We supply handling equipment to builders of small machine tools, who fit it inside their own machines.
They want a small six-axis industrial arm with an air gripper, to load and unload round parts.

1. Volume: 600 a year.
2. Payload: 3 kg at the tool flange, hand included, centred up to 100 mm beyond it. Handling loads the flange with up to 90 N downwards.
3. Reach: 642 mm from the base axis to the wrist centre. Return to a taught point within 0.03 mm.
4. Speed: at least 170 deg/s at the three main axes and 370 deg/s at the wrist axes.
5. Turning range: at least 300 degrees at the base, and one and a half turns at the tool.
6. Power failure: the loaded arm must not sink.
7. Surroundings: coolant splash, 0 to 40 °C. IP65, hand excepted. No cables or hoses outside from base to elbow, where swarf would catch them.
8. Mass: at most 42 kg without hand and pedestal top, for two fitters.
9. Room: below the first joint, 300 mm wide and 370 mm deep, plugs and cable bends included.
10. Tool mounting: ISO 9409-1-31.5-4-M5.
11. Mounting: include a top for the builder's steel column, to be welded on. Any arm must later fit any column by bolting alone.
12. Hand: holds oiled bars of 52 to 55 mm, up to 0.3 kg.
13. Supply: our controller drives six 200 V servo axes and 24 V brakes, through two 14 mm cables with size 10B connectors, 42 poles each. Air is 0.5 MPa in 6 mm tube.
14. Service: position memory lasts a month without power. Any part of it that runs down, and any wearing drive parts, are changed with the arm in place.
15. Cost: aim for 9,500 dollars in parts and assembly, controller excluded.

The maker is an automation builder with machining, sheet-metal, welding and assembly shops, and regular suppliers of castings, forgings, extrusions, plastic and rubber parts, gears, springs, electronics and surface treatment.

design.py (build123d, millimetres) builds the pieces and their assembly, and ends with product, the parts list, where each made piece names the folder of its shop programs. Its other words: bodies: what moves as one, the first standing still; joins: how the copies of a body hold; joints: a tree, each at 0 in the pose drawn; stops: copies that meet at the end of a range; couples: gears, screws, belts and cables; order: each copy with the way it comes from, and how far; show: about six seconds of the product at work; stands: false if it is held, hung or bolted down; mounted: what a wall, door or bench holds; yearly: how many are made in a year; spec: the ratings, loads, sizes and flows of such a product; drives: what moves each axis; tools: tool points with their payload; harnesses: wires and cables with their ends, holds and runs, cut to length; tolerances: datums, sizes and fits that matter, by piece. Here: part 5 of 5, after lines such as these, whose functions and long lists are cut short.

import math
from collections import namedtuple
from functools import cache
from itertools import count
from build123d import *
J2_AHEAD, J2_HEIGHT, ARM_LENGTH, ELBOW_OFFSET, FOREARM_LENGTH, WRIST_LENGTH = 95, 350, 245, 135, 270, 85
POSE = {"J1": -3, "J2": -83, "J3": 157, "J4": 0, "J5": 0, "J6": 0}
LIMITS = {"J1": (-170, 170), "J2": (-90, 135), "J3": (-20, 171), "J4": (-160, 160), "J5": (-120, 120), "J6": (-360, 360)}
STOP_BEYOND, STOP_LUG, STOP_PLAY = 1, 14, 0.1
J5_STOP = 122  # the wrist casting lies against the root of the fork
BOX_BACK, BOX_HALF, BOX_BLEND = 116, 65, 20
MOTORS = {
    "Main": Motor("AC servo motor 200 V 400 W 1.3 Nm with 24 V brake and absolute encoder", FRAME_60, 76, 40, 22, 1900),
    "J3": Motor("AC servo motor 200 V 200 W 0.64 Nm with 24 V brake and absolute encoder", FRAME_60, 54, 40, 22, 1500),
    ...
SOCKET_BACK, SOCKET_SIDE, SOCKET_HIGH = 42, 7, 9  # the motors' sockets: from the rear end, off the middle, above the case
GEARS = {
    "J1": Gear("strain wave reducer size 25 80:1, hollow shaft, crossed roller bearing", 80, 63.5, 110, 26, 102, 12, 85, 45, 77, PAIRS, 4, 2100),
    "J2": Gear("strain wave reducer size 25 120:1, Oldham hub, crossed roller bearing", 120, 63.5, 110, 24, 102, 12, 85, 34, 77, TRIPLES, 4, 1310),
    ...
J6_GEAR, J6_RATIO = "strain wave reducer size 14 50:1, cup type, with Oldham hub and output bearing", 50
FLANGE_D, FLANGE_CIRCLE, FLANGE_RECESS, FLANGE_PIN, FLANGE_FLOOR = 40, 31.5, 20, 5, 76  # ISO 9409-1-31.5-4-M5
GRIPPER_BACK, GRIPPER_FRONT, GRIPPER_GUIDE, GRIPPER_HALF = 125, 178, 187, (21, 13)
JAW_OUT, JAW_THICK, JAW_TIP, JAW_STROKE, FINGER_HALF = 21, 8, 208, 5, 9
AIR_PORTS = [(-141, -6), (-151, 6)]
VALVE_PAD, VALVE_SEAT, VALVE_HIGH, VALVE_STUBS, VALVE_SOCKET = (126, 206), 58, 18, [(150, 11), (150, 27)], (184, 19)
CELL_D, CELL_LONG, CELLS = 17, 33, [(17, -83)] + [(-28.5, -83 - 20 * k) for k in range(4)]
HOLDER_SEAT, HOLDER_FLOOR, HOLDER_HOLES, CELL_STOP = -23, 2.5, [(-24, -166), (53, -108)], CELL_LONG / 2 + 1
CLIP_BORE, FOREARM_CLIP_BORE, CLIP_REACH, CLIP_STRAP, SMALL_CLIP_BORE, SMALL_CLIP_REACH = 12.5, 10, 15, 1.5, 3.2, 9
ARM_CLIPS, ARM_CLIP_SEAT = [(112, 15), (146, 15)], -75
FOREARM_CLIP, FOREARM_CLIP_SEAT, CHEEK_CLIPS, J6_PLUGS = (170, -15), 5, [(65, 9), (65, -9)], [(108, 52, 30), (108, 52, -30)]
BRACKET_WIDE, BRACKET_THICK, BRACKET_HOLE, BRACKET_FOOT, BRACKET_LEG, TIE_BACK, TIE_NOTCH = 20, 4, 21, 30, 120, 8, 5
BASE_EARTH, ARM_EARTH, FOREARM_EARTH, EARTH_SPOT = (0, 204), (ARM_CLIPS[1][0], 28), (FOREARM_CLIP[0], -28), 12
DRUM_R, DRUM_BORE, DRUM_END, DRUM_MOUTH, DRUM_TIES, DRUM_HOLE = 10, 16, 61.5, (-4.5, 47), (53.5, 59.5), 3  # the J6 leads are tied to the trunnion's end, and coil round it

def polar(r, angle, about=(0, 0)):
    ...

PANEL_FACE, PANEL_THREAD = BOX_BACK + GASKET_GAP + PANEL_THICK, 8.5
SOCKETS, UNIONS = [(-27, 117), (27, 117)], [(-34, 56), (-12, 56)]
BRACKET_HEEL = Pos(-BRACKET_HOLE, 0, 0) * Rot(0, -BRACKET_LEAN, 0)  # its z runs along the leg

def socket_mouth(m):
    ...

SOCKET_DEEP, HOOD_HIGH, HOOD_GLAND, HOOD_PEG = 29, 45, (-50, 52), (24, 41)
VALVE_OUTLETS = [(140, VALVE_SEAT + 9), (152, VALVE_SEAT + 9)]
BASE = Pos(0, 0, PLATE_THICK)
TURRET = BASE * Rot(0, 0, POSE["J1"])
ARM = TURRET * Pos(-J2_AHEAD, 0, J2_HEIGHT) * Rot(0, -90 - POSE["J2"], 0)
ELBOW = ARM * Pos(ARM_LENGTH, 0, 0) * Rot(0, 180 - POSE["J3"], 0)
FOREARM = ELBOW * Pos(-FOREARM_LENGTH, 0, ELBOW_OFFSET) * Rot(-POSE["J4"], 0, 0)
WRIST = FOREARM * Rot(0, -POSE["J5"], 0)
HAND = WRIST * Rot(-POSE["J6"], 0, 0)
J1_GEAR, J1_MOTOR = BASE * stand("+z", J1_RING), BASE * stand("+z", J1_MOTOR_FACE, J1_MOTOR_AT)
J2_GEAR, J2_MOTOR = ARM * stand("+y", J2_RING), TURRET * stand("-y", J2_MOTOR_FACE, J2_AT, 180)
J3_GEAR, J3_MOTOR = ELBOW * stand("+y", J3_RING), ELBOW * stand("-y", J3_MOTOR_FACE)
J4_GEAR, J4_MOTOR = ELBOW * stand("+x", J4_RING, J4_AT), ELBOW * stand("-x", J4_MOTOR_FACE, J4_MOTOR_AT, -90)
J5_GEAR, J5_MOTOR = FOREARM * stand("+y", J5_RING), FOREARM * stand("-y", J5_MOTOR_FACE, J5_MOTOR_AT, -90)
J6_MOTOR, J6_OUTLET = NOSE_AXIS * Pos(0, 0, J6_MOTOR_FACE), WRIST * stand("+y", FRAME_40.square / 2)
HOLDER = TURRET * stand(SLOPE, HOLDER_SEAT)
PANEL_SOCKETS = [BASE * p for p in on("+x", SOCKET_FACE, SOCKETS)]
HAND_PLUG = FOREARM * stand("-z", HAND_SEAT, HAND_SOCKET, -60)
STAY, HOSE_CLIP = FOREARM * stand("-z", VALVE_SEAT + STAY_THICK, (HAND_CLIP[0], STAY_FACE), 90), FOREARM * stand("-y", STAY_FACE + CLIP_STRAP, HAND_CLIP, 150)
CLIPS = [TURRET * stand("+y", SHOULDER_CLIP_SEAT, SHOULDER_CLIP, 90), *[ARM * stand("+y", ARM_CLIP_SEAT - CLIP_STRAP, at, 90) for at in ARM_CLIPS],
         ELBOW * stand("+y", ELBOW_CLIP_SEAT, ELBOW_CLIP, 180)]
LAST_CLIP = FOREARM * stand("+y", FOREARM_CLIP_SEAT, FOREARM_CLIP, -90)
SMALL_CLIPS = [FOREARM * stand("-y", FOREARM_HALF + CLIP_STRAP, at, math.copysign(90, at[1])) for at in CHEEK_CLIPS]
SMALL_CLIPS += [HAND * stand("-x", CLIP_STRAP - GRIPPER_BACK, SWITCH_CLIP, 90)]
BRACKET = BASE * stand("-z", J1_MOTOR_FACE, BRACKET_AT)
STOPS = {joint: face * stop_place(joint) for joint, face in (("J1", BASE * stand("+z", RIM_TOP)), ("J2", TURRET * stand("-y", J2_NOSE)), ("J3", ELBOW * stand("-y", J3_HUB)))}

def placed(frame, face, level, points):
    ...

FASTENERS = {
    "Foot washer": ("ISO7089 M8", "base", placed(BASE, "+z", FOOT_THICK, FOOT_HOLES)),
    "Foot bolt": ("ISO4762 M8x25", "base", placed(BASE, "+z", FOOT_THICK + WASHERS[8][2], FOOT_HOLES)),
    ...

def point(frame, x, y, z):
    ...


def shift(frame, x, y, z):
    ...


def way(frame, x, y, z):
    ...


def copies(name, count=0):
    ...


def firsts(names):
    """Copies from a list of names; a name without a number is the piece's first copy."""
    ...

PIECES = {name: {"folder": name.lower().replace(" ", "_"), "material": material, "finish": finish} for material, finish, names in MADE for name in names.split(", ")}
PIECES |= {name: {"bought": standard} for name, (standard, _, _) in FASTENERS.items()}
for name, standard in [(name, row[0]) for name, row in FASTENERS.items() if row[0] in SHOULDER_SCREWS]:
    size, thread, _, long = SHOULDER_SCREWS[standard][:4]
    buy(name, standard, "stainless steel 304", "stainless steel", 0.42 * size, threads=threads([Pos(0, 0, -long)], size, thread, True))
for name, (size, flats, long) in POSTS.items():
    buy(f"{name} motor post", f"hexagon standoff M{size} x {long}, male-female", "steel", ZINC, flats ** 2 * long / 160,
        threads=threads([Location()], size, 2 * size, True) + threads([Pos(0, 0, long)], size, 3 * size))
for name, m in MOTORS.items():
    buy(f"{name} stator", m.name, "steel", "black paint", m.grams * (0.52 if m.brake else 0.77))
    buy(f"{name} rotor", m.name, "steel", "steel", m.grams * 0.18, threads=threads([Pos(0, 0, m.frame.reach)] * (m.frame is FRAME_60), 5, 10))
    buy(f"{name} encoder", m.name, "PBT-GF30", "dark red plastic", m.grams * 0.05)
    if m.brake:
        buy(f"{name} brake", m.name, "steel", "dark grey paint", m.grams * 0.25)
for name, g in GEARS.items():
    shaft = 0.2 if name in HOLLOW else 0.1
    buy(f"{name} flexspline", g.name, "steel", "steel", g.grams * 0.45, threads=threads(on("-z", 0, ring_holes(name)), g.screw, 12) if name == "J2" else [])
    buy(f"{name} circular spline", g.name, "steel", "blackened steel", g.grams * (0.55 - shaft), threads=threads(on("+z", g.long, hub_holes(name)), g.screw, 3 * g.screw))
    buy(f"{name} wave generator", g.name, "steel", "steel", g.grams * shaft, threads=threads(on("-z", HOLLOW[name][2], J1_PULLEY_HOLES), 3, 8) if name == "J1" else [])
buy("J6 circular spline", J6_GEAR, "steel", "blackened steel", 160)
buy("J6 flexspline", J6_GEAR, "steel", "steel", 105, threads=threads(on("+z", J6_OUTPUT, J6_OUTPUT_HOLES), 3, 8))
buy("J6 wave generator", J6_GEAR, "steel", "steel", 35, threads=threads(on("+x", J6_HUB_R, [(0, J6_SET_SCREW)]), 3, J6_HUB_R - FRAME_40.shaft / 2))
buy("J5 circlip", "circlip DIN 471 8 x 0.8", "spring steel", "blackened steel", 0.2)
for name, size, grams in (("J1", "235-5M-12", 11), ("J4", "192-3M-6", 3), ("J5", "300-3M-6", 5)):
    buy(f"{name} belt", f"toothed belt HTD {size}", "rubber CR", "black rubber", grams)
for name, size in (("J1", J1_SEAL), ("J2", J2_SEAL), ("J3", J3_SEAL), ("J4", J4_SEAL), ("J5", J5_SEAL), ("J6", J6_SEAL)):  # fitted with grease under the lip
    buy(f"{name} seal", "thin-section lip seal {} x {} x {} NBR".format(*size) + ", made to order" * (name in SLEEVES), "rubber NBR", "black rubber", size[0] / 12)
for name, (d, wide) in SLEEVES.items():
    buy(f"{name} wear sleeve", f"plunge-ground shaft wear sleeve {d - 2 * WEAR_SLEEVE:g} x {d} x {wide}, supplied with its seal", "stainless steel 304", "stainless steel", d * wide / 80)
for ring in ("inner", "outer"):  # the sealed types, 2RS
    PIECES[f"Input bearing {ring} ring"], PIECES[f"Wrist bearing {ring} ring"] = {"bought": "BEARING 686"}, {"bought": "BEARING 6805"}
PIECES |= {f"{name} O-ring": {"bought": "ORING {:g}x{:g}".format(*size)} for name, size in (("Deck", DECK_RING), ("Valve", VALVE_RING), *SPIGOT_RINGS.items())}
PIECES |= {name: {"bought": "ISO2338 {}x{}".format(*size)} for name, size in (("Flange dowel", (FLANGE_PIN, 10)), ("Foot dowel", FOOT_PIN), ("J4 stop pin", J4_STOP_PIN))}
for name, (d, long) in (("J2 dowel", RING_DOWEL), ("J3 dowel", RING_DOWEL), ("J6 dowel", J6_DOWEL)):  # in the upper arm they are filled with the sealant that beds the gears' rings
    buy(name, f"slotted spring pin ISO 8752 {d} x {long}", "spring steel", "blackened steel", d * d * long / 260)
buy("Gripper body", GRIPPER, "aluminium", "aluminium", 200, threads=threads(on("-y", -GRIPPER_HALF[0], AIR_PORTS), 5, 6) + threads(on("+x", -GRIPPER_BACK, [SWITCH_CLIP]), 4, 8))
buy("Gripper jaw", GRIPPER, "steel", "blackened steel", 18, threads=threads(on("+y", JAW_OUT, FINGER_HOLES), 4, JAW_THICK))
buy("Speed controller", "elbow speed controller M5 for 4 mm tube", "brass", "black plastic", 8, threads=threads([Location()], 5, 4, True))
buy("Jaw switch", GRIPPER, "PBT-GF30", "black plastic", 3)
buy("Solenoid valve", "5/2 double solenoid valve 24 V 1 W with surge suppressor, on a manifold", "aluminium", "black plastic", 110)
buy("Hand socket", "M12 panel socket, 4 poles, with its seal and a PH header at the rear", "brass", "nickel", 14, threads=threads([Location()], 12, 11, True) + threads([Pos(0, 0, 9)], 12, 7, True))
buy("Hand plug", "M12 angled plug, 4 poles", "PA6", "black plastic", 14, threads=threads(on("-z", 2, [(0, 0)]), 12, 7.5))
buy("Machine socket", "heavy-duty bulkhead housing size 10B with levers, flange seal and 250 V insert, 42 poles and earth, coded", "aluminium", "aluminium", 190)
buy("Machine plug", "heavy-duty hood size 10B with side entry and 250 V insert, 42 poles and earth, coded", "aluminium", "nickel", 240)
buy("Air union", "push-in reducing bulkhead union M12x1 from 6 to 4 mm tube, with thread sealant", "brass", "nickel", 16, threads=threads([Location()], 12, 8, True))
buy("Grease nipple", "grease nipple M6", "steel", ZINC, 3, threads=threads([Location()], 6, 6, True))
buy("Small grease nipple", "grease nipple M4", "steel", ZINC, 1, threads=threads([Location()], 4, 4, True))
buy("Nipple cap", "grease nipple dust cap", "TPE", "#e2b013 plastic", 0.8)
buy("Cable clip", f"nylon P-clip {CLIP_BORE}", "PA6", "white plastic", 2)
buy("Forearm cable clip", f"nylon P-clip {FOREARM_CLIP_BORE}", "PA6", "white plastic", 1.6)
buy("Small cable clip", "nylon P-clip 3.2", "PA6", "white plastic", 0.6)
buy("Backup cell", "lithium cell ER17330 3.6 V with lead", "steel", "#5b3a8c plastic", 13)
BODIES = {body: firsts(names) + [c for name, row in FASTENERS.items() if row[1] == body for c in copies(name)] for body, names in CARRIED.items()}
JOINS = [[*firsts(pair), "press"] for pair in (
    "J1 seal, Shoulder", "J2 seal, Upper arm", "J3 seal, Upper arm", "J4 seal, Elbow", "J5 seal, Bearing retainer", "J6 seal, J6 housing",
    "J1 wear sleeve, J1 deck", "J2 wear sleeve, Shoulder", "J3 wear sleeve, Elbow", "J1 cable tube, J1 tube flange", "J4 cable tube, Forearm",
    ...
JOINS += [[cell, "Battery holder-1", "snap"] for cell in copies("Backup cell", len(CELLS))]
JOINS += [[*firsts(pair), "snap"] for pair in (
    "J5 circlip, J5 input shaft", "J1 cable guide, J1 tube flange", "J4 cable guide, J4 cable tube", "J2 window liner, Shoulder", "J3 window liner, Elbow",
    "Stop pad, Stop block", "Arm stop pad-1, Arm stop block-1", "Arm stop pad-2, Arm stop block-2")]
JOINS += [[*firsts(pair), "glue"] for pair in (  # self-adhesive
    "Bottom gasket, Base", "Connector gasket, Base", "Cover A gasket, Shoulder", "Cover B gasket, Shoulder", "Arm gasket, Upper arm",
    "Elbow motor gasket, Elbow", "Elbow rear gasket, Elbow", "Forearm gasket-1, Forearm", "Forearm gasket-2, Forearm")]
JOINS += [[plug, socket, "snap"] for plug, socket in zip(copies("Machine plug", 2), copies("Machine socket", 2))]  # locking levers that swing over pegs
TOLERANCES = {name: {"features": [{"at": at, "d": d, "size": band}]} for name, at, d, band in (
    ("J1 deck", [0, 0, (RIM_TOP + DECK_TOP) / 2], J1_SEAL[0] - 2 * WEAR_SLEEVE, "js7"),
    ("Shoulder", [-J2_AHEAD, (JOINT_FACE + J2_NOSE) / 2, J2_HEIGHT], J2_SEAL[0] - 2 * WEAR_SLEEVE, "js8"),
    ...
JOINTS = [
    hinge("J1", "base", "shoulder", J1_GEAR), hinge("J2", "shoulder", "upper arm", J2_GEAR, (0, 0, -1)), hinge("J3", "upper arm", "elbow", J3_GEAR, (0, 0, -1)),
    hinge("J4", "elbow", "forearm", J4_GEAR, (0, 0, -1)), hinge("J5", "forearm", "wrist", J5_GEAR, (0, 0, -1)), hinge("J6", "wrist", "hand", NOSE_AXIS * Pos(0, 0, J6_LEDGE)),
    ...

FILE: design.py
END_STOPS = [{"joint": joint, "at": limit + side * STOP_BEYOND - POSE[joint], "between": firsts(pair)}
             for joint, pair in (("J1", "Stop pad, Shoulder"), ("J2", "Arm stop pad-1, Upper arm"), ("J3", "Arm stop pad-2, Upper arm"), ("J4", "J4 stop pin, Forearm"))
             for side, limit in zip((-1, 1), LIMITS[joint])]
END_STOPS += [{"joint": "J5", "at": side * J5_STOP - POSE["J5"], "between": ["Wrist housing-1", "Forearm-1"]} for side in (-1, 1)]
END_STOPS += [{"joint": name, "at": end, "between": [f"Gripper jaw-{k + 1}", "Gripper body-1"]} for k, name in enumerate(("right jaw", "left jaw")) for end in (0, JAW_STROKE)]

# With the flexspline held, a strain wave gear gives one more than its ratio, and turns the same way
COUPLES = [{"follows": follower, "drive": follower[:2], "ratio": ratio, "between": firsts(f"{follower[:2]} wave generator, {follower[:2]} {output}"), "unit": True}
           for follower, ratio, output in (
    ("J1 input", GEARS["J1"].ratio + 1, "circular spline"), ("J2 rotor", -GEARS["J2"].ratio, "flexspline"), ("J3 rotor", GEARS["J3"].ratio, "circular spline"),
    ("J4 input", -GEARS["J4"].ratio, "flexspline"), ("J5 input", GEARS["J5"].ratio + 1, "circular spline"), ("J6 rotor", -J6_RATIO, "flexspline"))]

COUPLES += [{"follows": f"{axis} rotor", "drive": f"{axis} input", "between": [small, f"{axis} gear pulley-1"], "belt": f"{axis} belt-1"}
            for axis, small in (("J1", "J1 motor pulley-1"), ("J4", "Wrist motor pulley-1"), ("J5", "Wrist motor pulley-2"))]

# Each torque is the lesser of the gear's rating and of motor x ratio x efficiency: half for the hollow units, 0.7 for the others
DRIVES = [{"joint": joint, "by": firsts(by), "rated": rated, "peak": peak, "speed": speed, "brake": braked} for joint, by, rated, peak, speed, braked in (
    ("J1", "Main stator-1, Main rotor-1", 63, 137, 250, True), ("J2", "Main stator-2, Main rotor-2", 87, 217, 187, True), ("J3", "J3 stator, J3 rotor", 44, 107, 250, True),
    ("J4", "J4 stator, J4 rotor", 10, 30, 412, False), ("J5", "J5 stator, J5 rotor", 7, 19, 412, True), ("J6", "J6 stator, J6 rotor", 5.4, 16, 660, False),
    ("right jaw", "Gripper body, Gripper jaw-1", 42, 58, 50, False), ("left jaw", "Gripper body, Gripper jaw-2", 42, 58, 50, False))]  # one piston moves both


def put(names, frame, side, travel=60):
    """A step of assembly: these copies, or this group, come in from a side of a link's frame."""
    names = names if isinstance(names, list) else [names] if names[0] == "@" else firsts(names)
    return {"put": names, "from": way(frame, *(float(side[0] + "1") * (side[1] == c) for c in "xyz")), "travel": travel}


def drive_in(name, travel=60, which=slice(None)):
    return put(copies(name)[which], FASTENERS[name][2][which][0], "+z", travel)


def group(name, first, *steps):
    return {"group": name, "steps": [{"put": firsts(first)}, *steps]}


def fit_stop(joint, block, pads):
    return [put(block, STOPS[joint], "+z"), drive_in(f"{joint} stop screw"), put(pads, STOPS[joint], "+z", 25)]


def motor_parts(name, number=1):
    return ", ".join(f"{name} {part}-{number}" for part in ("stator", "rotor", "encoder", "brake")[:3 + bool(MOTORS[name].brake)])


def gear_parts(joint):
    return f"{joint} flexspline, {joint} circular spline, {joint} wave generator"


ORDER = [
    {"put": ["Base-1"]},
    group("J1 motor", "J1 motor plate", put(motor_parts("Main"), BASE, "-z"), drive_in("J1 motor screw", 150), put("J1 motor pulley", BASE, "+z"), drive_in("J1 set screw"),
          put("Cable bracket", BASE, "-z", 150), drive_in("Base bracket screw", 150)),
    group("J1 drive", "J1 deck", put("J1 wear sleeve", BASE, "+z"), put(gear_parts("J1"), BASE, "+z"), drive_in("J1 ring screw"), put("J1 gear pulley", BASE, "-z"), drive_in("J1 pulley screw"),
          put(copies("J1 motor post", 4), BASE, "-z"), put("J1 belt", BASE, "-z"), put("@J1 motor", BASE, "-z"), drive_in("J1 plate washer", 150), drive_in("J1 plate screw", 200)),
    put("Deck O-ring", BASE, "+z"), put("@J1 drive", BASE, "+z", 240), drive_in("Deck screw"), *fit_stop("J1", "Stop block", "Stop pad"),
    group("shoulder", "Shoulder", put("J1 seal", BASE, "-z"), put("J2 wear sleeve", TURRET, "-y")), put("@shoulder", BASE, "+z"), drive_in("J1 hub screw", 210),
    *fit_stop("J2", "Arm stop block-1", "Arm stop pad-1"), put("J2 window liner", TURRET, "-y"),
    group("J1 tube", "J1 tube flange", put("J1 cable tube", BASE, "-z"), put("J1 cable guide", BASE, "+z"), put("Grease nipple-1", BASE, "+z"), drive_in("J1 drain bolt")),
    put("@J1 tube", BASE, "+z", 290), drive_in("Tube flange screw", 200),
    put("J2 flexspline, J2 circular spline", TURRET, "-y", 80), drive_in("J2 hub screw", 200),
    group("J2 motor", "J2 motor flange", put(motor_parts("Main", 2), TURRET, "+y"), drive_in("J2 motor screw", 160), put("J2 wave generator", TURRET, "-y"), drive_in("J2 shaft screw")),
    put("@J2 motor", TURRET, "+y", 210), drive_in("J2 flange screw", 200),
    group("upper arm", "Upper arm", put("J3 flexspline, J3 circular spline", ARM, "+y"), put("J3 dowel-1, J3 dowel-2", ARM, "-y"), drive_in("J3 ring screw"),
          put("J2 ring guard, J3 ring guard", ARM, "+y"), drive_in("Guard screw"),
          put("J2 seal, J3 seal", ARM, "+y"), drive_in("Drain bolt"), put("Grease nipple-2, Grease nipple-3", ARM, "-y"), put("Nipple cap-1, Nipple cap-2", ARM, "-y")),
    put("@upper arm", ARM, "-y", 90), put("J2 dowel-1, J2 dowel-2", ARM, "-y"), drive_in("J2 ring screw"),
    group("elbow", "Elbow", put("J4 seal", ELBOW, "-x"), put("Small grease nipple-1", ELBOW, "+y"), drive_in("J4 drain plug"), put("J4 stop pin", ELBOW, "-x"),
          put("J3 wear sleeve", ELBOW, "-y"), *fit_stop("J3", "Arm stop block-2", "Arm stop pad-2"), put("J3 window liner", ELBOW, "-y", 110)),
    put("@elbow", ELBOW, "+y", 200), put("J3 motor flange", ELBOW, "+y", 130), drive_in("J3 hub screw", 130),
    group("J3 motor", motor_parts("J3"), put("J3 wave generator", ELBOW, "-y"), drive_in("J3 shaft screw")), put("@J3 motor", ELBOW, "+y", 150), drive_in("J3 motor screw", 140),
    group("forearm", "Forearm", put("J4 cable tube", FOREARM, "+x"), put(gear_parts("J4"), FOREARM, "+x", 90), drive_in("J4 ring screw", 90),
          put("J4 gear pulley", FOREARM, "+x"), drive_in("J4 gear set screw"), put("J4 cable guide", FOREARM, "+x"), put("Hand socket", FOREARM, "-z"),
          put(copies("Valve O-ring", 3), FOREARM, "+z"), put("Solenoid valve", FOREARM, "+z"), drive_in("Valve screw")),
    put("@forearm", ELBOW, "-x", 80), drive_in("J4 hub screw", 150), put(copies("J4 motor post", 4), ELBOW, "+x", 140),
    group("J4 motor", "J4 motor plate", put(motor_parts("J4"), ELBOW, "+x"), drive_in("J4 motor screw", 100), put("Wrist motor pulley-1", ELBOW, "-x"), drive_in("J4 motor set screw")),
    put("J4 belt", ELBOW, "+x", 130), put("@J4 motor", ELBOW, "+x", 130), drive_in("J4 plate washer", 110), drive_in("J4 plate screw", 150),
    group("wrist", "Wrist housing", put("Input bearing inner ring-1, Input bearing outer ring-1", WRIST, "-y")),
    {"put": ["@wrist"], "path": [shift(FOREARM, 0, 1.25, 0), shift(FOREARM, -110, 0, 0)]},  # between the cheeks, then its collar into the gear's seat
    put("J5 flexspline, J5 circular spline", FOREARM, "-y"), drive_in("J5 hub screw", 100),
    group("J5 shaft", "J5 input shaft", put("J5 wave generator", FOREARM, "+y"), put("J5 circlip", FOREARM, "+y"), put("Input bearing inner ring-2, Input bearing outer ring-2", FOREARM, "-y")),
    put("@J5 shaft", FOREARM, "-y"), group("J5 cap", "J5 bearing cap", put("Small grease nipple-2", FOREARM, "-y"), drive_in("J5 drain plug")),
    put("@J5 cap", FOREARM, "-y"), drive_in("J5 ring screw"),
    group("J5 motor", "J5 motor plate", put(motor_parts("J5"), FOREARM, "+y"), drive_in("J5 motor screw", 120), put("Wrist motor pulley-2", FOREARM, "-y"), drive_in("J5 motor set screw")),
    put("@J5 motor", FOREARM, "-y", 130), drive_in("J5 plate washer"), drive_in("J5 plate screw"),
    put("J5 belt", FOREARM, "-y"), put("J5 gear pulley", FOREARM, "-y"), drive_in("J5 gear set screw", 20),
    group("tool flange", "Tool flange", put("J6 dowel-1, J6 dowel-2", HAND, "+x"), put("Flange dowel", HAND, "-x")),
    group("J6 drive", "J6 housing", put("J6 seal", WRIST, "-x"), put("Nose O-ring", WRIST, "+x"), put(gear_parts("J6"), WRIST, "+x"), put("J6 motor flange", WRIST, "+x"), drive_in("J6 gear screw"),
          put(motor_parts("J6"), WRIST, "+x"), drive_in("J6 motor screw", 80), drive_in("J6 set screw"), drive_in("J6 key plug"),
          put("Small grease nipple-3", WRIST, "+y"), drive_in("J6 drain plug"), put("@tool flange", HAND, "-x"), drive_in("Flange screw")),
    put("@J6 drive", WRIST, "-x", 110), drive_in("J6 housing screw"),
    group("trunnion", "Wrist trunnion", put("Trunnion O-ring", WRIST, "-y")), put("@trunnion", WRIST, "+y"), drive_in("Trunnion screw"),
    group("retainer", "Bearing retainer", put("Wrist bearing inner ring, Wrist bearing outer ring", FOREARM, "-y"), put("J5 seal", FOREARM, "-y"), put("Retainer O-ring", FOREARM, "-y")),
    put("@retainer", FOREARM, "+y"), drive_in("Retainer screw"),
    group("batteries", "Battery holder", put("Battery board", HOLDER, "+z"), drive_in("Board screw"), put(copies("Backup cell", len(CELLS)), HOLDER, "+z")),
    put("@batteries", HOLDER, "+z", 40), drive_in("Holder screw", 40), drive_in("Base earth screw"), drive_in("Arm earth screw"), drive_in("Forearm earth screw"),
    # The harness is drawn through the open links, and then the clips are closed round it
    put("Cable clip-1", TURRET, "+y"), drive_in("Shoulder clip screw"), put("Cable clip-2, Cable clip-3", ARM, "-y"), drive_in("Arm clip screw"),
    put("Cable clip-4", ELBOW, "+y"), drive_in("Elbow clip screw"), put("Forearm cable clip, Small cable clip-1, Small cable clip-2", FOREARM, "+y", 70), drive_in("Forearm clip screw"),
    group("connectors", "Connector cover", put("Machine socket-1, Machine socket-2, Air union-1, Air union-2", BASE, "+x"), drive_in("Socket screw")),
    put("Connector gasket", BASE, "+x"), put("@connectors", BASE, "+x"), drive_in("Connector cover screw", 80),
    put("Bottom gasket", BASE, "-z"), put("Bottom cover", BASE, "-z"), drive_in("Bottom cover screw"),
    put("Cover A gasket", HOLDER, "+z", 20), put("Shoulder cover A", HOLDER, "+z", 20), drive_in("Cover A screw", 20),
    put("Cover B gasket", TURRET, "+y"), put("Shoulder cover B", TURRET, "+y"), drive_in("Cover B screw"),
    put("Arm gasket", ARM, "-y"), put("Arm cover", ARM, "-y"), drive_in("Arm cover screw"),
    put("Elbow motor gasket", ELBOW, "+y"), put("Elbow motor cover", ELBOW, "+y"), drive_in("Motor cover screw"),
    put("Elbow rear gasket", ELBOW, "+x"), put("Elbow rear cover", ELBOW, "+x"), drive_in("Rear cover screw"),
    put("Forearm gasket-1", FOREARM, "-y"), put("Forearm cover-1", FOREARM, "-y"), drive_in("Forearm cover screw", which=slice(5)),
    put("Forearm gasket-2", FOREARM, "+y"), put("Forearm cover-2", FOREARM, "+y"), drive_in("Forearm cover screw", which=slice(5, 10)),
    group("pedestal", "Pedestal plate", put("Foot dowel-1, Foot dowel-2", BASE, "+z")), put("@pedestal", BASE, "-z"), put("Machine plug-1, Machine plug-2", BASE, "+x"),
    *[{"put": copies(name)[1 + side:3 + side], "path": [[0, 0, 40], [0, 90 * side, 0]]} for name in ("Foot washer", "Foot bolt") for side in (-1, 1)],
    put("Hand adapter", HAND, "-x"), drive_in("Adapter screw"),
    group("gripper", "Gripper body, Gripper jaw-1, Gripper jaw-2, Jaw switch", put("Speed controller-1, Speed controller-2", HAND, "-y"),
          put("Small cable clip-3", HAND, "+x"), drive_in("Switch clip screw"),
          put("Finger-1", HAND, "+y"), drive_in("Right finger screw"), put("Finger-2", HAND, "-y"), drive_in("Left finger screw")),
    put("@gripper", HAND, "-x"), drive_in("Adapter set screw"), put("Hand plug", FOREARM, "-z", 20),
    put("Hose stay", FOREARM, "+z"), drive_in("Stay screw"), put("Forearm cable clip-2", FOREARM, "+y"), drive_in("Hose clip screw"),
]


# ---------------------------------------------------------------- Wiring
# The controller stands in a cabinet of its own; its stop circuit takes the power off the servo stages and lets the brakes close.
#   Rail                     Source                     Way                       Loads
#   3 x 200 V, six stages    servo amplifiers 1 to 6    machine cable, CN1        J1, J2 2.6 A (7.8 peak); J3 1.4 A (4.2); J4 to J6 0.8 A (2.4)
#   24 V brakes              four brake outputs         machine cable, CN1        J1, J2, J3 0.33 A; J5 0.26 A
#   5 V and serial data      six encoder inputs         machine cable, CN2        six encoders, 0.08 A each, with their data on screened pairs; each screen goes through its plugs to FG
#   3.6 V backup             five cells, battery board  board socket J6           six encoders, 0.05 mA each, each with its own return; 50 mA fuse; watched on SENSE
#   Protective earth         controller's earth bar     machine cable, CN1        five motor frames; from the earth terminal, socket housing, base, upper arm, forearm and J6
#   24 V hand                hand outputs and input     machine cable, CN2        two valve coils 0.04 A, jaw switch 0.01 A
#   Air 0.5 MPa              works supply               unions AIR IN and RETURN  4 mm tubes to the valve, and on to the gripper
def end(copy, by, frame, at, out, **more):
    return {"on": copy, "by": by, "at": point(frame, *at), "out": way(frame, *out), **more}


def hold(frame, at, along, **by):
    return {**by, "at": point(frame, *at), "along": way(frame, *along)}


def led(frame, *points):
    return [point(frame, *p) for p in points]


def contacts(frame, level, columns, rows, pitch):
    return {str(k + 1): point(frame, pitch * (k % columns - (columns - 1) / 2), pitch * (k // columns - (rows - 1) / 2), level) for k in range(columns * rows)}


SERVOS = [("Main stator-1", J1_MOTOR, 20, 2.6), ("Main stator-2", J2_MOTOR, 20, 2.6), ("J3 stator-1", J3_MOTOR, 22, 1.4),  # copy, place, AWG, amps
          ("J4 stator-1", J4_MOTOR, 24, 0.8), ("J5 stator-1", J5_MOTOR, 24, 0.8), ("J6 stator-1", J6_MOTOR, 24, 0.8)]
BOND, J6_HOUSINGS = "AWG20 PTFE flex green-yellow", ("Micro-Fit 2x2", "Micro-Fit 2x4")
ENDS = {f"{link.lower()} earth": end(f"{link} earth screw-1", "ring M4", frame, at, out, row=way(frame, *axis), after=f"{link} earth screw-1") for link, frame, at, out, axis in (
    ("Base", BASE, (BOX_BACK, *BASE_EARTH), (0, 0, -1), (1, 0, 0)), ("Arm", ARM, (ARM_EARTH[0], ARM_CLIP_SEAT, ARM_EARTH[1]), (-1, 0, 0), (0, -1, 0)),
    ("Forearm", FOREARM, (FOREARM_EARTH[0], FOREARM_CLIP_SEAT, FOREARM_EARTH[1]), (-1, 0, 0), (0, 1, 0)))}
WIRES, CABLES = [["PE", "arm earth.1", "forearm earth.1", BOND, 0], ["PE", "forearm earth.1", "J6 power.4", BOND, 0]], []

# Each socket of the connector cover has a short harness of its own. Plug pairs just inside the rear window join them to the arm's,
# so that the cover comes right off, and the J1 belt passes over the arm harness's tail
BASE_PLUGS = {"motors": ("CN1", "Micro-Fit 2x12", (71, -50, 84), [1, 0, 0]), "brakes": ("CN1", "Micro-Fit 2x4", (96, -43, 84), [0, 1, 0]),
              "encoders": ("CN2", "DF11 2x15", (71, 50, 84), [1, 0, 0]), "signals": ("CN2", "DF11 2x4", (96, 43, 84), [0, 1, 0])}
PANELS = {name: {"name": f"{name} lead", "after": "@connectors", "runs": [], "wires": [], "cables": [],
                 "ends": {name: end(f"Machine socket-{name[-1]}", "spring", place, (0, 0, -8), (0, 0, -1), pins=contacts(place, -8, 6, 7, 4) | {"PE": point(place, 0, 18, -8)})}}
          for name, place in zip(("CN1", "CN2"), PANEL_SOCKETS)}  # crimp contacts that click into the insert, and an earth terminal for a twin ferrule
for name, (panel, housing, (x, y, z), row) in BASE_PLUGS.items():
    ENDS[name] = end("Base-1", housing, BASE, (x, y, z), (0, 0, -1), row=row, mates=f"{panel} lead.{name}")
    PANELS[panel]["ends"][name] = end("Base-1", housing, BASE, (x, y, z), (0, 0, 1), row=row, mates=f"Arm.{name}")
    PANELS[panel]["runs"].append([panel, 150, *led(BASE, (85, y / 3, 122), (x - 15, y / 1.5, 146), (x, y, 122)), name])
PANELS["CN1"]["ends"]["base earth"] = ENDS.pop("base earth")
PANELS["CN1"]["runs"].append(["CN1", 150, *led(BASE, (76, -14, 136), (90, -4, 164)), "base earth"])
PANELS["CN1"]["wires"].append(["PE", "CN1.PE", "base earth.1", BOND, 0])
brake_pins, plug_pins = count(25), {name: count(1) for name in BASE_PLUGS}


def from_panel(net, contact, plug, to, kind, load):
    """A wire from a contact of a machine socket, through the next pin of a plug pair, into the arm."""
    panel, pin = BASE_PLUGS[plug][0], f"{plug}.{next(plug_pins[plug])}"
    PANELS[panel]["wires"].append([net, f"{panel}.{contact}", pin, kind, load])
    WIRES.append([net, pin, to, kind, load])


def data_pair(axis, start, first, finish, last):
    cores = [(f"{axis}_{net}", colour, load) for net, colour, load in SIGNALS[2:]] + [("FG", "screen drain", 0)]
    return {"kind": "2x0.08 screened twisted pair robot cable, PTFE", "d": 2.3, "from": start, "to": finish,
            "cores": [[net, str(a), str(b), colour, load] for (net, colour, load), a, b in zip(cores, first, last)]}


from_panel("PE", "PE", "motors", "arm earth.1", BOND, 0)
PHASES = (("U", "red"), ("V", "white"), ("W", "black"))
SIGNALS = (("P5", "red", 0.08), ("LG", "black", 0.08), ("MR", "blue", 0.01), ("MRR", "white", 0.01))
BACKUP = (("VBAT", "orange"), ("GND", "grey"))
for k, (stator_copy, place, gauge, amps) in enumerate(SERVOS):
    axis, m = f"J{k + 1}", MOTORS[stator_copy.split()[0]]
    power, signal = f"{axis} power", f"{axis} encoder"
    if axis == "J6":  # beyond the J1 tube, the crimped contacts are clicked into their housings after threading
        for name, housing, at in zip((power, signal), J6_HOUSINGS, J6_PLUGS):
            ENDS[name] = end("Forearm-1", housing, FOREARM, at, (1, 0, 0), row=way(FOREARM, 0, 0, 1), mates=f"{name} lead.plug", fitted_in_place=True)
    else:
        for name, housing, side in ((power, "Nano-Fit 2x3", 1), (signal, "DF11 2x4", -1)):
            ENDS[name] = end(stator_copy, housing, place, (side * SOCKET_SIDE, (m.frame.square + SOCKET_HIGH) / 2, socket_mouth(m)), (0, 0, -1),
                             row=way(place, 1, 0, 0), keyed="label with the axis number", fitted_in_place=axis != "J1")
        from_panel("PE", 4 * k + 4, "motors", f"{power}.4", f"AWG{gauge} PTFE flex green-yellow", 0)
    for n, (phase, colour) in enumerate(PHASES, 1):
        from_panel(f"{axis}_{phase}", 4 * k + n, "motors", f"{power}.{n}", f"AWG{gauge} PTFE flex 600 V {colour}", amps)
    for n, colour in enumerate(("yellow", "blue") * bool(m.brake), 1):
        from_panel(f"{axis}_BRAKE{n}", next(brake_pins), "brakes", f"{power}.{4 + n}", f"AWG26 PTFE flex {colour}", 0.33)
    for n, (net, colour) in enumerate(BACKUP):
        WIRES.append([net, f"battery.{2 * k + n + 1}", f"{signal}.{5 + n}", f"AWG28 PTFE flex {colour}", 0.001])
    for n, (net, colour, load) in enumerate(SIGNALS[:2], 1):
        from_panel(f"{axis}_{net}", 4 * k + n, "encoders", f"{signal}.{n}", f"AWG28 PTFE flex {colour}", load)
    pins = [next(plug_pins["encoders"]) for _ in range(3)]
    PANELS["CN2"]["cables"].append(data_pair(axis, "CN2", (4 * k + 3, 4 * k + 4, 33 + k), "encoders", pins))
    CABLES.append(data_pair(axis, "encoders", pins, signal, (3, 4, 7)))
for contact, (net, to, colour, load) in enumerate((
    ("GND", "battery.13", "grey", 0.001), ("SENSE", "battery.14", "violet", 0.001), ("VALVE_24V", "valve.1", "red", 0.04), ("OPEN", "valve.2", "white", 0.04),
    ("CLOSE", "valve.3", "grey", 0.04), ("HAND_24V", "hand.1", "brown", 0.01), ("HAND_0V", "hand.3", "blue", 0.01), ("GRIPPED", "hand.4", "black", 0.01)), 25):
    from_panel(net, contact, "signals", to, f"AWG28 PTFE flex {colour}", load)
for k, (union_at, stub) in enumerate(zip(UNIONS, VALVE_STUBS), 1):
    ENDS[f"union {k}"] = end(f"Air union-{k}", "fitting", BASE, (PANEL_FACE - 16, *union_at), (-1, 0, 0))
    ENDS[f"stub {k}"] = end("Solenoid valve-1", "fitting", FOREARM, (*stub, VALVE_SEAT - 14), (0, 0, -1))
    CABLES.append({"kind": "PU hose 4x2.5", "d": 4, "from": f"union {k}", "to": f"stub {k}"})
ENDS |= {"battery": {"board": "Battery board-1", "ref": "J6", "out": way(HOLDER, 0, 1, 0), "fitted_in_place": True},
         "valve": end("Solenoid valve-1", "JST PH 3", FOREARM, (*VALVE_SOCKET, VALVE_SEAT - 14), (0, 0, -1), row=way(FOREARM, 0, 1, 0), fitted_in_place=True),
         "hand": end("Hand socket-1", "JST PH 4", HAND_PLUG, (0, 0, -11), (0, 0, -1), row=way(FOREARM, 0, 1, 0), fitted_in_place=True)}
HOLDS = {f"clip {k}": hold(place, (CLIP_REACH, 0, -CLIP_BORE / 2), (0, 1, 0), by=f"Cable clip-{k}", after=f"Cable clip-{k}") for k, place in enumerate(CLIPS, 1)}
HOLDS["clip 5"] = hold(LAST_CLIP, (CLIP_REACH, 0, -FOREARM_CLIP_BORE / 2), (0, 1, 0), by="Forearm cable clip-1", after="Forearm cable clip-1")
HOLDS["tie"] = hold(BRACKET * BRACKET_HEEL, (-7.3, 0, BRACKET_LEG - TIE_BACK), (0, 0, 1), tie="Cable bracket-1")
RUNS = [
    ["motors", 140, *led(BASE, (66, -40, 32), (24, -14, 14)), "tie"],
    ["brakes", 150, *led(BASE, (80, -36, 36), (24, -12, 18)), "tie"],
    ["encoders", 140, *led(BASE, (66, 40, 32), (24, 14, 14)), "tie"],
    ["signals", 150, *led(BASE, (80, 36, 38), (24, 12, 20)), "tie"],
    ["union 1", 230, *led(BASE, (60, -16, 52), (56, 22, 40), (70, 4, 16), (24, -4, 12)), "tie"],
    ["union 2", 230, *led(BASE, (60, -4, 58), (50, 30, 44), (76, 12, 16), (24, 4, 12)), "tie"],
    ["J1 power", 105, *led(BASE, (-38, 32, 24), (-10, 8, 18)), "tie"],
    ["J1 encoder", 120, *led(BASE, (-34, 34, 14)), "tie"],
    {"via": ["tie", 418, *led(TURRET, (0, 0, 165), (0, 0, 284), (-16, 18, 330), (-50, 60, 372)), "clip 1"], "cover": "braid"},
    ["clip 1", 175, *led(TURRET, (-120, 86, 392), (-138, 84, 345), (-118, 68, 314)), "J2 power"],
    ["clip 1", 190, *led(TURRET, (-122, 88, 394), (-141, 86, 345), (-112, 72, 310)), "J2 encoder"],
    ["clip 1", 150, *led(HOLDER, (44, -45, 6), (43, -85, 10)), "battery"],
    {"via": ["clip 1", 275, *led(TURRET, (-118, 52, 398), (-85, 10, 396), (-45, -25, 372)), *led(ARM, (59, -47, 0), (66, -66, 0), (85, -82, 0)), "clip 2"], "cover": "braid"},
    ["clip 2", 34, "clip 3"],
    ["clip 2", 45, "arm earth"],
    {"via": ["clip 3", 246, *led(ARM, (175, -80, 0), (190, -64, 0), (194, -48, 0)), *led(ELBOW, (-35, -20, -36), (0, 8, -50), (38, 32, -30)), "clip 4"], "cover": "braid"},
    ["clip 4", 90, *led(ELBOW, (28, 40, 50)), "J3 power"],
    ["clip 4", 105, *led(ELBOW, (20, 40, 56)), "J3 encoder"],
    ["clip 4", 145, *led(ELBOW, (70, 30, 50), (114, 24, 76)), "J4 power"],
    ["clip 4", 135, *led(ELBOW, (70, 30, 46), (110, 24, 62)), "J4 encoder"],
    {"via": ["clip 4", 400, *led(ELBOW, (54, 26, 42), (76, -16, 52), (98, -32, 86), (100, -18, 124), (72, -1, ELBOW_OFFSET), (-50, 0, ELBOW_OFFSET)), "clip 5"], "cover": "braid"},
    ["clip 5", 70, *led(FOREARM, (152, 14, -6), (144, 28, -7)), "J5 power"],
    ["clip 5", 102, *led(FOREARM, (154, 14, -8), (154, 38, -8), (138, 40, 6)), "J5 encoder"],
    ["clip 5", 61, "stub 1"],
    ["clip 5", 69, "stub 2"],
    ["clip 5", 70, *led(FOREARM, (160, 10, 12)), "valve"],
    ["clip 5", 62, "hand"],
    ["clip 5", 95, *led(FOREARM, (152, 26, 10), (142, 50, 26)), "J6 power"],
    ["clip 5", 92, *led(FOREARM, (150, 24, -14), (142, 48, -27)), "J6 encoder"],
    ["clip 5", 50, *led(FOREARM, (146, 6, -16)), "forearm earth"],
]


def j6_lead(k, name, cover, wires):
    """One of the J6 motor's two flying leads: out through the trunnion to a tie on its drum, once round it like a clock spring, and by a clip to its plug."""
    side, clip_copy = math.copysign(1, J6_PLUGS[k][2]), f"Small cable clip-{k + 1}"
    outlet, level = J6_OUTLET * Pos(0, -3 * side, 0), DRUM_TIES[k]
    coil = [(x, level, z * side) for x, z in (polar(r, 45 - 45 * n) for n, r in enumerate((13, 16, 19, 23, 26, 27, 26, 24)))]
    return {"name": f"{name} lead", "after": "Holder screw-1", "wires": [[net, f"plug.{n}", f"motor.{n}", kind, load] for n, (net, kind, load) in enumerate(wires, 1)],
            "ends": {"motor": end("J6 stator-1", "lead", outlet, (0, 0, 0), (0, 0, 1), pins=contacts(outlet, 0, 2 + k, 2 + k, (1.4, 1)[k])),
                     "plug": end("Forearm-1", J6_HOUSINGS[k], FOREARM, J6_PLUGS[k], (-1, 0, 0), row=way(FOREARM, 0, 0, 1), mates=f"Arm.{name}", fitted_in_place=True)},
            "holds": {"clip": hold(SMALL_CLIPS[k], (SMALL_CLIP_REACH, 0, -SMALL_CLIP_BORE / 2), (0, 1, 0), by=clip_copy, after=clip_copy),
                      "drum": hold(WRIST, (0, level, (DRUM_R + 1.8) * side), (1, 0, 0), tie="Wrist trunnion-1")},
            "runs": [{"via": ["motor", level - 3, *led(WRIST, (-3, level - 10, 3 * side), (-9, level - 1, 7 * side)), "drum", 198, *led(FOREARM, *coil), "clip", 38, "plug"], "cover": cover}]}


J6_POWER = [(f"J6_{phase}", f"AWG24 PTFE flex 600 V {colour}", SERVOS[-1][-1]) for phase, colour in PHASES] + [("PE", BOND, 0)]
J6_SIGNALS = [(f"J6_{net}", f"AWG28 PTFE flex {colour}", load) for net, colour, load in SIGNALS]
J6_SIGNALS += [(net, f"AWG28 PTFE flex {colour}", 0.001) for net, colour in (*BACKUP, ("FG", "green"))]
CONTROLLERS = placed(HAND, "-y", -GRIPPER_HALF[0], AIR_PORTS)
HARNESSES = [
    {"name": "Arm", "after": "Holder screw-1", "ends": ENDS, "holds": HOLDS, "runs": RUNS, "wires": WIRES, "cables": CABLES},
    *PANELS.values(),
    j6_lead(0, "J6 power", "sleeve", J6_POWER),
    j6_lead(1, "J6 encoder", "grey braid", J6_SIGNALS),  # three twisted pairs lie loose in a screen of tinned copper braid, which is joined to FG at both ends
    *[{"name": f"Cell lead {k}", "after": "Holder screw-1", "runs": [["cell", long, "board"]],
       "ends": {"cell": end(f"Backup cell-{k}", "lead", HOLDER, (u + CELL_LONG / 2, v, HOLDER_FLOOR + CELL_D / 2), (1, 0, 0), row=way(HOLDER, 0, 1, 0)),
                "board": {"board": "Battery board-1", "ref": f"J{k}", "keyed": "any cell may take any of the five sockets"}},
       "wires": [[f"CELL{k}", "cell.1", "board.1", "AWG28 red", 0.01], ["GND", "cell.2", "board.2", "AWG28 black", 0.01]]} for k, ((u, v), long) in enumerate(zip(CELLS, (45, 50, 40, 32, 29)), 1)],
    {"name": "Hand",
     "ends": {**{f"valve {k}": end("Solenoid valve-1", "fitting", FOREARM, (x, 44, z), (0, 1, 0)) for k, (x, z) in enumerate(VALVE_OUTLETS, 1)},
              **{f"port {k}": end(f"Speed controller-{k}", "fitting", place, (18, 0, 11), (1, 0, 0)) for k, place in enumerate(CONTROLLERS, 1)},
              "plug": end("Hand socket-1", "M12 4", HAND_PLUG, (30, 0, 15.2), (1, 0, 0), drawn="Hand plug-1"),
              "switch": end("Jaw switch-1", "lead", HAND, (-GRIPPER_BACK, 0, 1 - GRIPPER_HALF[1]), (1, 0, -0.3))},
     "holds": {"clamp": hold(HOSE_CLIP, (CLIP_REACH, 0, -FOREARM_CLIP_BORE / 2), (0, 1, 0), by="Forearm cable clip-2"), "parting": hold(FOREARM, (66, 76, -70), (-0.6, -0.1, -0.8)),
               "relief": hold(SMALL_CLIPS[2], (SMALL_CLIP_REACH, 0, -SMALL_CLIP_BORE / 2), (0, 1, 0), by="Small cable clip-3")},
     "runs": [["valve 1", 135, *led(FOREARM, (134, 76, 42)), "clamp"],
              ["valve 2", 140, *led(FOREARM, (144, 76, 40)), "clamp"],
              ["plug", 180, *led(FOREARM, (164, 78, -50), (150, 82, 0), (118, 83, 8)), "clamp"],
              {"via": ["clamp", 57, "parting"], "cover": "black spiral"},
              ["parting", 465, *led(FOREARM, (45, 62, -108), (0, 48, -124), (-62, 16, -104), (-62, -25, -85), (-46, -70, -56), (-54, -85, -24), (-78, -72, 4)), "port 1"],
              ["parting", 485, *led(FOREARM, (45, 62, -112), (0, 44, -128), (-66, 14, -108), (-60, -27, -90), (-40, -72, -58), (-46, -86, -24), (-72, -75, 10)), "port 2"],
              {"via": ["parting", 415, *led(FOREARM, (45, 66, -110), (0, 52, -128), (-70, 30, -112), (-108, 36, -60)), "relief", 26, "switch"], "cover": "black spiral"}],
     "cables": [{"kind": "blue PU hose 4x2.5", "d": 4, "from": f"valve {k}", "to": f"port {k}"} for k in (1, 2)],
     "wires": [[net, f"plug.{pin}", f"switch.{k}", "AWG28 flex black", 0.01] for k, (net, pin) in enumerate((("HAND_24V", 1), ("HAND_0V", 3), ("GRIPPED", 4)), 1)]},
    *[{"name": f"Machine cable {k}", "runs": [["plug", 75, "controller"]], "cables": [{"kind": kind, "d": 14, "from": "plug", "to": "controller", "amps": load}],
       "ends": {"plug": end(f"Machine socket-{k}", "heavy-duty", place, (0, *HOOD_GLAND), (0, -1, 0), drawn=f"Machine plug-{k}", keyed="coding pins"),
                "controller": {"by": "open", "at": point(place, 0, -125, HOOD_GLAND[1]), "out": [0, 0, 1]}}}
      for k, (place, kind, load) in enumerate(zip(PANEL_SOCKETS, ("ready-made motor power cable", "ready-made screened signal cable"), (2.6, 0.5)), 1)],
    {"name": "Air supply", "runs": [["union", 84, "works"]], "cables": [{"kind": "blue PU hose 6x4", "d": 6, "from": "union", "to": "works"}],
     "ends": {"union": end("Air union-1", "fitting", BASE, (PANEL_FACE + 13, *UNIONS[0]), (1, 0, 0)),
              "works": {"by": "open", "at": [PANEL_FACE + 45, UNIONS[0][0] - 10, 3], "out": [0, 0, 1]}}},
]

product = {
    "name": "Six-axis industrial arm with air gripper",
    "yearly": 600,
    "pieces": PIECES,
    "bodies": BODIES,
    "joins": JOINS,
    "tolerances": TOLERANCES,
    "joints": JOINTS,
    "couples": COUPLES,
    "drives": DRIVES,
    "stops": END_STOPS,
    "tools": [{"on": "Tool flange-1", "at": point(HAND, -WRIST_LENGTH, 0, 0), "payload_kg": 3}],
    "order": ORDER,
    "harnesses": HARNESSES,
    "show": [
        {"move": {"J1": 48, "J2": 105, "J3": -45, "J5": 46}, "seconds": 1.4},
        {"move": {"J2": 120, "J3": -42, "J5": 28}, "seconds": 0.5},
        {"move": {"right jaw": JAW_STROKE, "left jaw": JAW_STROKE}, "seconds": 0.3},
        {"move": {"J1": 0, "J2": 80, "J3": -55, "J4": 70, "J5": 50, "J6": 60}, "seconds": 1.1},
        {"move": {"J1": -60, "J2": 120, "J3": -42, "J4": 0, "J5": 28, "J6": 90}, "seconds": 1.2},
        {"move": {"right jaw": 0, "left jaw": 0}, "seconds": 0.3},
        {"move": {"J1": 0, "J2": 0, "J3": 0, "J5": 0, "J6": 0}, "seconds": 1.4},
    ],
    "stands": False,
    "mounted": ["Pedestal plate-1"],
    "spec": {
        "grams": 37000 + 4300 + 700,  # the arm, with an estimate for the pedestal plate and the hand
        "ip": 65,
        "mates": [["Tool flange-1", f"PCD {FLANGE_CIRCLE}"]],
        "loads": [{"on": "Tool flange-1", "newtons": 90, "way": [0, 0, -1], "at": point(HAND, -WRIST_LENGTH, 0, 0)}],  # the payload at 3 g
        "flows": [{"of": "air", "bar": 5, "in": point(BASE, PANEL_FACE + 11, *UNIONS[0]), "out": point(CONTROLLERS[0], 17, 0, 11), "bore": 2.5}],  # the valve feeds either port
    },
}
